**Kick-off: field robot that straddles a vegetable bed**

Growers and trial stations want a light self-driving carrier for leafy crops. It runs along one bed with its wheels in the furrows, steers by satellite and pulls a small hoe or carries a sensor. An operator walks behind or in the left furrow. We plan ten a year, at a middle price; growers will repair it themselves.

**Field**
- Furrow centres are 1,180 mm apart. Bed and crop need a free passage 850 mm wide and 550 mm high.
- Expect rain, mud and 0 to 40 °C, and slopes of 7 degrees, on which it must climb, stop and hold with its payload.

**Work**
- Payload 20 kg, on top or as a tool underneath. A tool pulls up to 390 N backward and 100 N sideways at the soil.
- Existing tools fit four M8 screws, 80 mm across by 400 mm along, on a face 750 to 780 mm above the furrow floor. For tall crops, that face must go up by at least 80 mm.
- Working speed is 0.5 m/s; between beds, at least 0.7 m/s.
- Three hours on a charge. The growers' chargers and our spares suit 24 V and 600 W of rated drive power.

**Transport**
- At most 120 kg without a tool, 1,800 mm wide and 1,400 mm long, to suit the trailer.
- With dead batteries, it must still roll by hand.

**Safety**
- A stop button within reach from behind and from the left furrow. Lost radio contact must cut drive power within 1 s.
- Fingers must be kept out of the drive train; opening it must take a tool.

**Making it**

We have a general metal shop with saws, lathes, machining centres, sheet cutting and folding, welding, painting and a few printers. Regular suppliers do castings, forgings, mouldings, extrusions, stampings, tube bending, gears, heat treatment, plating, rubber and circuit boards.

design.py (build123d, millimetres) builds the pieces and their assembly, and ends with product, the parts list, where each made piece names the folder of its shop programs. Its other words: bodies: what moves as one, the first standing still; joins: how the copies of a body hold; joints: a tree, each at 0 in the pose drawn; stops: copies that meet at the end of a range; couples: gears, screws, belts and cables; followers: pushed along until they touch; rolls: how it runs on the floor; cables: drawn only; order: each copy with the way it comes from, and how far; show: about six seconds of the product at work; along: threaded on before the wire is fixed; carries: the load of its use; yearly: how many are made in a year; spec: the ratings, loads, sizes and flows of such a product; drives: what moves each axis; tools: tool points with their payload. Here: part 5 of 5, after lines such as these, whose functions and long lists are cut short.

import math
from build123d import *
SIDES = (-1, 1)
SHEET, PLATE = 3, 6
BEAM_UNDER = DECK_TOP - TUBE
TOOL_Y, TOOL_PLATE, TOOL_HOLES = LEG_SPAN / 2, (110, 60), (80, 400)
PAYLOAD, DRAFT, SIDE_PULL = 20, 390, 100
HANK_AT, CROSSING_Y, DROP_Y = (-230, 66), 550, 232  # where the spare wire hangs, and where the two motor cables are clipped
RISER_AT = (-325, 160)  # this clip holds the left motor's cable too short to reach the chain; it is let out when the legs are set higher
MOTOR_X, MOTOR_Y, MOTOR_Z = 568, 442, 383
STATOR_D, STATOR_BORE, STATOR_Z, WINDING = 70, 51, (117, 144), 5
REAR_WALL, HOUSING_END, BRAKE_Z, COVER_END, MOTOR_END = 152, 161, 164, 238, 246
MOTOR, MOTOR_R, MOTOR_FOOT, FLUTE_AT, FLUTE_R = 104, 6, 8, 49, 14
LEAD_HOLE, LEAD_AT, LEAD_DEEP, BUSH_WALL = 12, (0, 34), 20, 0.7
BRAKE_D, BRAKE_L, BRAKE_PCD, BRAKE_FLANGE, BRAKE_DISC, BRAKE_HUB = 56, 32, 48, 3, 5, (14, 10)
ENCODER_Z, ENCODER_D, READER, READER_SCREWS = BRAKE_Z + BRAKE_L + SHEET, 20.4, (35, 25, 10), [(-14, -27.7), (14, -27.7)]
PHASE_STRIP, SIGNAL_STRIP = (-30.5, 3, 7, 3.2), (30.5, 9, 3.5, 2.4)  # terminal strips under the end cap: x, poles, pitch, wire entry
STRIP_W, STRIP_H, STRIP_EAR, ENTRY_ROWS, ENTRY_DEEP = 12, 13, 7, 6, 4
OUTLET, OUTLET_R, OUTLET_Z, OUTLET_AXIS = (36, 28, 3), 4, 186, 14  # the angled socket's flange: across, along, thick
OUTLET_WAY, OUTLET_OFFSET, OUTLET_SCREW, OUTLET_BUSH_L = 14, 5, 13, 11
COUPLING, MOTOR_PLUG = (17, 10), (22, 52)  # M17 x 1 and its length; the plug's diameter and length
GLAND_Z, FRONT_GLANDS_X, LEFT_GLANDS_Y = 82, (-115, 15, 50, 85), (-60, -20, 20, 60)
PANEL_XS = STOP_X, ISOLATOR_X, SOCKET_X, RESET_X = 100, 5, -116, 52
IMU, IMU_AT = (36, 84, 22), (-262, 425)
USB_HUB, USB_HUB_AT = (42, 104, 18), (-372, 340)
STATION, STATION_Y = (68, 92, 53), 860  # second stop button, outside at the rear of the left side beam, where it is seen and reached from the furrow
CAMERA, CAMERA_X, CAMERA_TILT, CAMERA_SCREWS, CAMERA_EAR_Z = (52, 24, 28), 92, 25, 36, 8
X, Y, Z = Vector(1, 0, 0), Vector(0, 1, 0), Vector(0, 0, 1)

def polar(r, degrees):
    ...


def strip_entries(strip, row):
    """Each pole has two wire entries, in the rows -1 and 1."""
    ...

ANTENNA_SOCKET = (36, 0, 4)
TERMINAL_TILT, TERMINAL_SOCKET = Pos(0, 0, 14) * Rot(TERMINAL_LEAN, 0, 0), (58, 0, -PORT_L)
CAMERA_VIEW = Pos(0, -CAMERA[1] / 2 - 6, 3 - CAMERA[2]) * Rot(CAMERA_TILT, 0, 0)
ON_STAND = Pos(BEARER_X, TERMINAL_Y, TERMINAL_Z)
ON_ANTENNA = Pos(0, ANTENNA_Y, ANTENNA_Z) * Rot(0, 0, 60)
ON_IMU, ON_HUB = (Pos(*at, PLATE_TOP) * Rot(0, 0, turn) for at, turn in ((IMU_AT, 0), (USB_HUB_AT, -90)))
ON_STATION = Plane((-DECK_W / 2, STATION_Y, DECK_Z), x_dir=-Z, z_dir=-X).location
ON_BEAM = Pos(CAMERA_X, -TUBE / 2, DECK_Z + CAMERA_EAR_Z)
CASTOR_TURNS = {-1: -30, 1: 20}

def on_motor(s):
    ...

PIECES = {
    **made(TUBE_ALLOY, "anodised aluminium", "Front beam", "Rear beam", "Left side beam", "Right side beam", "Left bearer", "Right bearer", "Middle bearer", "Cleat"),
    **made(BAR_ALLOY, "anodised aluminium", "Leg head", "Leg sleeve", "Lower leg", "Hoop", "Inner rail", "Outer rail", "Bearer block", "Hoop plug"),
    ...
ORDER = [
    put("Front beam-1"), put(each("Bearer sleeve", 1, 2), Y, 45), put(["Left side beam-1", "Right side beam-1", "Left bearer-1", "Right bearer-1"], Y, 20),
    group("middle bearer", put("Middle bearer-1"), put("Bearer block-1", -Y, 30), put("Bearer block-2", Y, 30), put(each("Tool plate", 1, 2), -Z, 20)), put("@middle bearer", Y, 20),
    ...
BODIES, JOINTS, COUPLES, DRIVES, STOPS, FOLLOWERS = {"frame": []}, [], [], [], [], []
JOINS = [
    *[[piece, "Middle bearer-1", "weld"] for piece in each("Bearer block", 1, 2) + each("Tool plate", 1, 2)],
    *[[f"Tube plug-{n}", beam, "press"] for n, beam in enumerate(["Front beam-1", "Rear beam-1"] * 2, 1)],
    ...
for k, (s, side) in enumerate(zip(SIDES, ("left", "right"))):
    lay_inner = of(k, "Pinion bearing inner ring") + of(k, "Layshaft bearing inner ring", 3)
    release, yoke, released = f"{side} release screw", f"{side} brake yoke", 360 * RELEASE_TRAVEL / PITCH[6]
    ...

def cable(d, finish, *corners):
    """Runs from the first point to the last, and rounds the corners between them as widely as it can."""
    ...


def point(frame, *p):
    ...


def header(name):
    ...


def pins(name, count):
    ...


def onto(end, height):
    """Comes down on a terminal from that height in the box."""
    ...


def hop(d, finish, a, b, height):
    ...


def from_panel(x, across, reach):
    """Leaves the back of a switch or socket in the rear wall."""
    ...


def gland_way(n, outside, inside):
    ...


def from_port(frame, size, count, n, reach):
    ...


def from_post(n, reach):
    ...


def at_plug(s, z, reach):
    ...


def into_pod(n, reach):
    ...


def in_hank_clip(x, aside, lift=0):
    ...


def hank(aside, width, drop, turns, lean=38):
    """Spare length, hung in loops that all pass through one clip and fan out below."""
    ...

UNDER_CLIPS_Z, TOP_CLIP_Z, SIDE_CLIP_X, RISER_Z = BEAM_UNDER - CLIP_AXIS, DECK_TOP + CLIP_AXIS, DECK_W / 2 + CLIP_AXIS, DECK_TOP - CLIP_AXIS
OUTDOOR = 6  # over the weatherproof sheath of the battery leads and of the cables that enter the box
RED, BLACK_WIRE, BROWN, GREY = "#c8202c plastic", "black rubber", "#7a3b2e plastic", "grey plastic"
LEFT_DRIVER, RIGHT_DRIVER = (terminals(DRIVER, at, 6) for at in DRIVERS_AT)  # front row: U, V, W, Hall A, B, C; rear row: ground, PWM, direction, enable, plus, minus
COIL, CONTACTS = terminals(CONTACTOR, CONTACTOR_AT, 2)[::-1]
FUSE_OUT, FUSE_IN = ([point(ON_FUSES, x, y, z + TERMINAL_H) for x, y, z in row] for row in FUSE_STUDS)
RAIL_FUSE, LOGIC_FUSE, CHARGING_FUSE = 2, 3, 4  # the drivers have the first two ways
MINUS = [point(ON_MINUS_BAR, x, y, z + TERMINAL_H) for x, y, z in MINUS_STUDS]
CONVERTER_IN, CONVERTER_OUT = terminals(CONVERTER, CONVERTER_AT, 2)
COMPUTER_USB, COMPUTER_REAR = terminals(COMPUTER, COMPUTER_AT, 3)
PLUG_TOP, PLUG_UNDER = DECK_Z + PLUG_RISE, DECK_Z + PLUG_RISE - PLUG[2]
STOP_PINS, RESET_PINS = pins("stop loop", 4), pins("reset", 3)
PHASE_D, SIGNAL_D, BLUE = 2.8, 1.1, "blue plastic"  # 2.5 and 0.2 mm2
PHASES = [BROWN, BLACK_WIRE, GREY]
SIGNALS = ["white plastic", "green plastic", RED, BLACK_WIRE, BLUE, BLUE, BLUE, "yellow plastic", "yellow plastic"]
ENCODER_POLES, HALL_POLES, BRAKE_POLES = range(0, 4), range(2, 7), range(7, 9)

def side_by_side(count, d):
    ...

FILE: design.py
def motor_cables(s, side, gland, route, studs):
    """One sheathed cable of 3 + 9 cores from the box to the plug. In the motor, each of the socket's leads has a pole of its own; where two leads share an entry, they share a twin ferrule."""
    motor, top, well, lane = on_motor(s), MOTOR / 2 + OUTLET_AXIS, OUTLET_Z + OUTLET_OFFSET, LEAD_AT[1]
    split, fan, face, hall_z = gland_way(gland, 0, 10)[1], gland_way(gland, 0, 26)[1], ENCODER_Z + STRIP_H, STATOR_Z[1] + WINDING + 1.2
    over, inner = face + 18, strip_entries(SIGNAL_STRIP, -1)

    def to_strip(d, colour, start, entry, aside=0):
        x, y = entry
        return cable(d, colour, *[point(motor, *p) for p in (*start, (x + aside, y, over), (x + aside, y, face - ENTRY_DEEP))])

    def from_socket(x, y):
        return [(x, top, well + y), (x, top - 7, well + y), (x, lane + 6 + y, well + y), (x, lane + 6 + y, over)]

    def from_stator(x, y, r):
        return [(x, r, hall_z), (x, lane + y, REAR_WALL + 2), (x, lane + y, over)]

    def twin(pole):
        return SIGNAL_D / 2 * (pole in ENCODER_POLES and pole in HALL_POLES)

    wires = [cable(9.5, BLACK_WIRE, point(motor, 0, top, OUTLET_Z - OUTLET[1] / 2 - MOTOR_PLUG[1]), *route, *gland_way(gland, 64, 4), split)]
    for colour, x, stud, outer, entry in zip(PHASES, side_by_side(3, PHASE_D), studs, strip_entries(PHASE_STRIP, -1), strip_entries(PHASE_STRIP, 1)):
        wires += [cable(PHASE_D, colour, split, fan, *onto(stud, GLAND_Z + 6)), to_strip(PHASE_D, colour, from_socket(x, 1.2), outer), to_strip(PHASE_D, colour, from_stator(x, 1.2, STATOR_D / 2 - 3.5), entry)]
    ends = [(pin, 14) for pin in pins(f"{side} sensors", 4)] + [(stud, 2) for stud in studs[3:]] + [(pin, 22) for pin in pins(f"{side} brake", 2)]
    in_bush = [(x, -1.2) for x in side_by_side(5, SIGNAL_D)] + [(x, -2.4) for x in side_by_side(4, SIGNAL_D)]
    for colour, (end, lift), at, outer in zip(SIGNALS, ends, in_bush, strip_entries(SIGNAL_STRIP, 1)):
        wires += [cable(SIGNAL_D, colour, split, fan, *onto(end, GLAND_Z + lift)), to_strip(SIGNAL_D, colour, from_socket(*at), outer)]
    wires += [to_strip(SIGNAL_D, SIGNALS[n], [(x, -22, ENCODER_Z + READER[2]), (x, -22, over)], inner[n], -twin(n)) for n, x in zip(ENCODER_POLES, side_by_side(4, SIGNAL_D))]
    wires += [to_strip(SIGNAL_D, SIGNALS[n], from_stator(x, -2.2, STATOR_D / 2 - 6), inner[n], twin(n)) for n, x in zip(HALL_POLES, side_by_side(5, SIGNAL_D))]
    return wires + [to_strip(SIGNAL_D, SIGNALS[n], [(*polar(BRAKE_D / 2, a), well - 12), (*polar(lane + 4, a), well - 12), (*polar(lane + 4, a), over)], inner[n]) for n, a in zip(BRAKE_POLES, (63, 66))]


# Supply: two 12 V 60 Ah batteries in series, 24 V, a 50 A fuse on each plus post, 6 mm2 leads, 50 A plug, isolator. Both leads from the plug are red; the minus one has black ends.
# The charging socket has a 15 A fuse ahead of the isolator. The tap by which the board watches the lower battery has a 1 A fuse on its post.
# 24 V drive rail: contactor 80 A, a 25 A fuse and a 20 A driver for each motor (16.5 A rated, limited to 20 A), 2.5 mm2 cores. The board's lead to this rail has a 1 A fuse of its own, ahead of both drivers' fuses.
# 24 V logic rail: 3 A fuse; controller board (1.2 A with both brakes, the contactor's coil and the stop relays) and converter.
# 5 V rail: converter 8 A; computer 2 A, and by its USB cables terminal 1.2 A, receiver 0.2 A, hub with inertial sensor and camera 0.3 A.
# Each motor cable carries three phases and three Hall signals to its driver, and to the board the brake's pair (0.4 A), the encoder's two signals, and the 5 V and ground of both sensors (70 mA).
# Stop loop: one contact of each stop button and two self-holding, force-guided relays, all in series, feed the contactor's coil, the brakes, the precharge and the drivers' enable line.
# The relays' coils return through the buttons' second contacts and two watchdog timers: one runs out 0.1 s after the controller's last pulse, the other 0.4 s after the computer's.
# The computer sends a pulse for each radio frame, twenty a second. After 0.1 s of silence it ramps the drives down; when the loop opens, the brakes take what speed is left.
# Only a fresh press of the reset button closes the loop again. It empties a capacitor into the coils, which charges only while that button is out and both relays have dropped.
# With the precharge still off, the drive rail must have fallen 4 V under the pack, or the contactor is welded and the robot doesn't start.
# The board then switches the precharge on (22 ohms, 0.5 s at most), and closes the contactor if the rail has reached three quarters of the pack.
# Before setting off, the controller tries each brake with its motor, and so finds a release screw that was left in.
CABLES = [
    cable(OUTDOOR, RED, *from_post(1, 50), (-225, 150, 950), (-110, 160, 955), (-62, 170, 860), (10, 185, 812), (180, 70, 814), (236, 95, 870), (275, 95, 965), (330, 85, 1009), (485, 76, 1009), *reversed(from_post(2, 14))),
    cable(OUTDOOR, RED, *from_post(3, 50), (640, 215, 900), *reversed(at_plug(-1, PLUG_TOP, 60))),
    cable(OUTDOOR, BLACK_WIRE, *from_post(0, 44), (-300, 130, 820), (-190, 265, 817), (130, 360, 817), (300, 350, 817), (556, 300, 817), (566, 284, 862), *reversed(at_plug(1, PLUG_TOP, 62))),
    cable(OUTDOOR, RED, *at_plug(-1, PLUG_UNDER, -28), (625, 110, 703), (625, 110, 764), (632, 330, 748), (640, 365, 880), *gland_way(3, 70, 16), *onto(FUSE_IN[CHARGING_FUSE], 112)),
    cable(OUTDOOR, RED, *at_plug(1, PLUG_UNDER, -28), (622, 500, 703), (622, 500, 762), (626, 345, 762), (624, 340, 905), *gland_way(2, 96, -10), gland_way(2, 0, 30)[1], *onto(MINUS[3], 124)),
    cable(5, RED, *reversed(onto(FUSE_IN[CHARGING_FUSE], 100)), *reversed(from_panel(ISOLATOR_X, 5, 44))),
    cable(5, RED, *from_panel(ISOLATOR_X, -5, 60), *onto(CONTACTS[0], 120)),
    hop(2.8, RED, CONTACTS[0], FUSE_IN[LOGIC_FUSE], 100),
    *[hop(3.5, RED, CONTACTS[1], FUSE_IN[n], 96 + 8 * n) for n in (0, 1, RAIL_FUSE)],
    *[hop(3.5, RED, FUSE_OUT[n], driver[1][4], 84 + 8 * n) for n, driver in enumerate((LEFT_DRIVER, RIGHT_DRIVER))],
    *[hop(3.5, BLACK_WIRE, MINUS[1 + n], driver[1][5], 108 + 8 * n) for n, driver in enumerate((LEFT_DRIVER, RIGHT_DRIVER))],
    cable(3, RED, *from_panel(SOCKET_X, 4, 50), *onto(FUSE_OUT[CHARGING_FUSE], 128)), cable(3, BLACK_WIRE, *from_panel(SOCKET_X, -4, 60), *onto(MINUS[0], 134)),
    hop(2.2, RED, FUSE_OUT[LOGIC_FUSE], CONVERTER_IN[0], 70), hop(2.2, BLACK_WIRE, MINUS[3], CONVERTER_IN[1], 104),
    hop(1.6, RED, FUSE_OUT[RAIL_FUSE], pins("drive rail", 2)[0], 116),
    *[cable(1.6, RED, *reversed(onto(pin, 107 + 3 * k)), *reversed(from_panel(RESET_X, 4 * (k - 1), 26 + 4 * k))) for k, pin in enumerate(RESET_PINS)],
    hop(2.2, RED, CONVERTER_IN[0], header("supply"), 92), hop(2.2, BLACK_WIRE, CONVERTER_IN[1], header("supply") + X * 2, 96),
    hop(2.2, RED, CONVERTER_OUT[0], COMPUTER_REAR[2], 56), hop(2.2, BLACK_WIRE, CONVERTER_OUT[1], COMPUTER_REAR[2] + Y * 2, 60),
    hop(2.2, RED, header("contactor"), COIL[0], 130), hop(2.2, BLACK_WIRE, header("contactor") + X * 2, COIL[1], 136),
    *[hop(1.6, GREY, pin, stud, 74 + 2 * k) for side, driver in (("left", LEFT_DRIVER), ("right", RIGHT_DRIVER)) for k, (pin, stud) in enumerate(zip(pins(f"{side} driver", 4), driver[1]))],
    hop(3, GREY, header("computer"), COMPUTER_REAR[0], 62),  # four cores, with a plug at each end
    *[wire for k, (s, colour) in enumerate(zip(SIDES, (RED, BLUE))) for wire in (  # each stop channel: board, box's button, two of the station cable's four cores, board
        cable(2.2, colour, *reversed(onto(STOP_PINS[2 * k], 100 + 3 * k)), *reversed(from_panel(STOP_X, 5 * s - 2, 26))),
        cable(2.2, colour, *from_panel(STOP_X, 5 * s + 2, 36 + 4 * k), gland_way(7, 0, 60)[1], gland_way(7, 0, 10)[1]),
        cable(2.2, colour, *reversed(onto(STOP_PINS[2 * k + 1], 92 + 3 * k)), gland_way(7, 0, 50)[1], gland_way(7, 0, 10)[1]))],
    cable(OUTDOOR, GREY, *from_port(ON_STATION, STATION, 1, 0, 40), (-622, 770, 708), (-618, 760, 850), (-480, 640, 817), (-200, 680, 817), (110, 670, 816), *gland_way(7, 64, 10)),
    *motor_cables(-1, "left", 4, [(-625, MOTOR_Y, 449), (-480, 310, 545), (RISER_AT[0] - 50, RISER_AT[1], RISER_Z), (RISER_AT[0] + 50, RISER_AT[1], RISER_Z), (-320, CROSSING_Y, UNDER_CLIPS_Z),
                                   (-150, CROSSING_Y, UNDER_CLIPS_Z), (-75, CROSSING_Y, TOP_CLIP_Z), (100, CROSSING_Y, TOP_CLIP_Z)], LEFT_DRIVER[0]),
    *motor_cables(1, "right", 1, [(596, MOTOR_Y, 450), (588, 240, 570), (SIDE_CLIP_X, DROP_Y, 700), (SIDE_CLIP_X, DROP_Y, 885), (500, 290, 870)], RIGHT_DRIVER[0]),
    cable(OUTDOOR, BLACK_WIRE, *[point(ON_STAND * TERMINAL_TILT, Vector(TERMINAL_SOCKET) - Z * out) for out in (0, 90)], *gland_way(0, 60, 30), *onto(COMPUTER_USB[2], 118)),
    cable(OUTDOOR, GREY, *reversed(into_pod(1, 70)), (-190, 575, 817), (110, 590, 816), *gland_way(5, 64, 40), *onto(COMPUTER_USB[1], 98)),
    cable(OUTDOOR, BLACK_WIRE, *from_port(ON_HUB, USB_HUB, 3, 0, 40), (-345, 262, 895), (-420, 300, 900), (-420, 400, 850), (-380, 560, 817), (-190, 625, 817), (110, 630, 816), *gland_way(6, 64, 40), *onto(COMPUTER_USB[0], 90)),
    cable(3.5, BLACK_WIRE, *from_port(ON_HUB, USB_HUB, 3, 1, 34), (-372, 280, 880), (-290, 300, 880), (-215, 350, 825), *reversed(from_port(ON_IMU, IMU, 1, 0, 36))),
    cable(3.5, BLACK_WIRE, *[point(ON_BEAM * CAMERA_VIEW, -CAMERA[0] / 2 - out, 0, -6) for out in (0, 30)], (0, -10, 752), in_hank_clip(-110, -1.8, -1.5), *hank(-1.8, 116, 112, 2), (-150, 120, 765), (-170, 190, 835), (-290, 262, 822),
          *reversed(from_port(ON_HUB, USB_HUB, 3, 2, 40))),
    cable(2.2, BROWN, *from_post(1, 24), (-300, 160, 850), (-165, 90, 840), in_hank_clip(-165, 2, -1.5), *hank(2, 96, 92, 3), (-120, 110, 764), (-90, 240, 830), (60, 420, 815), (130, 655, 830), *gland_way(7, 54, 26), *onto(pins("battery tap", 1)[0], 84)),
    cable(5, BLACK_WIRE, *[point(ON_ANTENNA, Vector(ANTENNA_SOCKET) - Z * out) for out in (0, 50)], (60, 230, 885), (30, 400, 816), (-190, 545, 818), (-270, 545, 830), *into_pod(0, 80)),
]

product = {
    "name": "Bed-straddling field robot",
    "yearly": 10,
    "pieces": PIECES,
    "bodies": BODIES,
    "joins": JOINS,
    "joints": JOINTS,
    "couples": COUPLES,
    "stops": STOPS,
    "followers": FOLLOWERS,
    "drives": DRIVES,
    "rolls": {"along": [0, -1, 0], "wheels": [["left wheel", "Tyre-1"], ["right wheel", "Tyre-2"], ["left castor wheel", "Castor wheel-1"], ["right castor wheel", "Castor wheel-2"]]},
    "tools": [{"on": "Middle bearer-1", "at": [0, TOOL_Y, BEAM_UNDER - PLATE], "payload_kg": PAYLOAD}],
    "carries": [{"on": ["Left deck plate-1", "Middle bearer-1"], "newtons": 200}],
    "cables": CABLES,
    "order": ORDER,
    "show": [
        {"move": {"roll": 300, "left swivel": -CASTOR_TURNS[-1], "right swivel": -CASTOR_TURNS[1]}, "seconds": 1},
        {"move": {"roll": 1900}, "seconds": 2.5, "steady": True},
        {"move": {"roll": 1600, "left swivel": 180 - CASTOR_TURNS[-1], "right swivel": -180 - CASTOR_TURNS[1]}, "seconds": 1.2},
        {"move": {"roll": 700}, "seconds": 1.5},
    ],
    # 600 W is the motors' rated output; at 0.5 m/s on soil the robot draws about 200 W, half the pack in 3.5 hours.
    "spec": {"grams": 90000, "volts": 24, "watts": 600, "run_hours": 3,
             "loads": [*[{"joint": drive["joint"], "newton_metres": drive["peak"]} for drive in DRIVES],
                       *[{"on": "Middle bearer-1", "newtons": pull, "way": list(way), "at": [0, TOOL_Y, 0]} for pull, way in ((DRAFT, Y), (SIDE_PULL, X))]]},
}
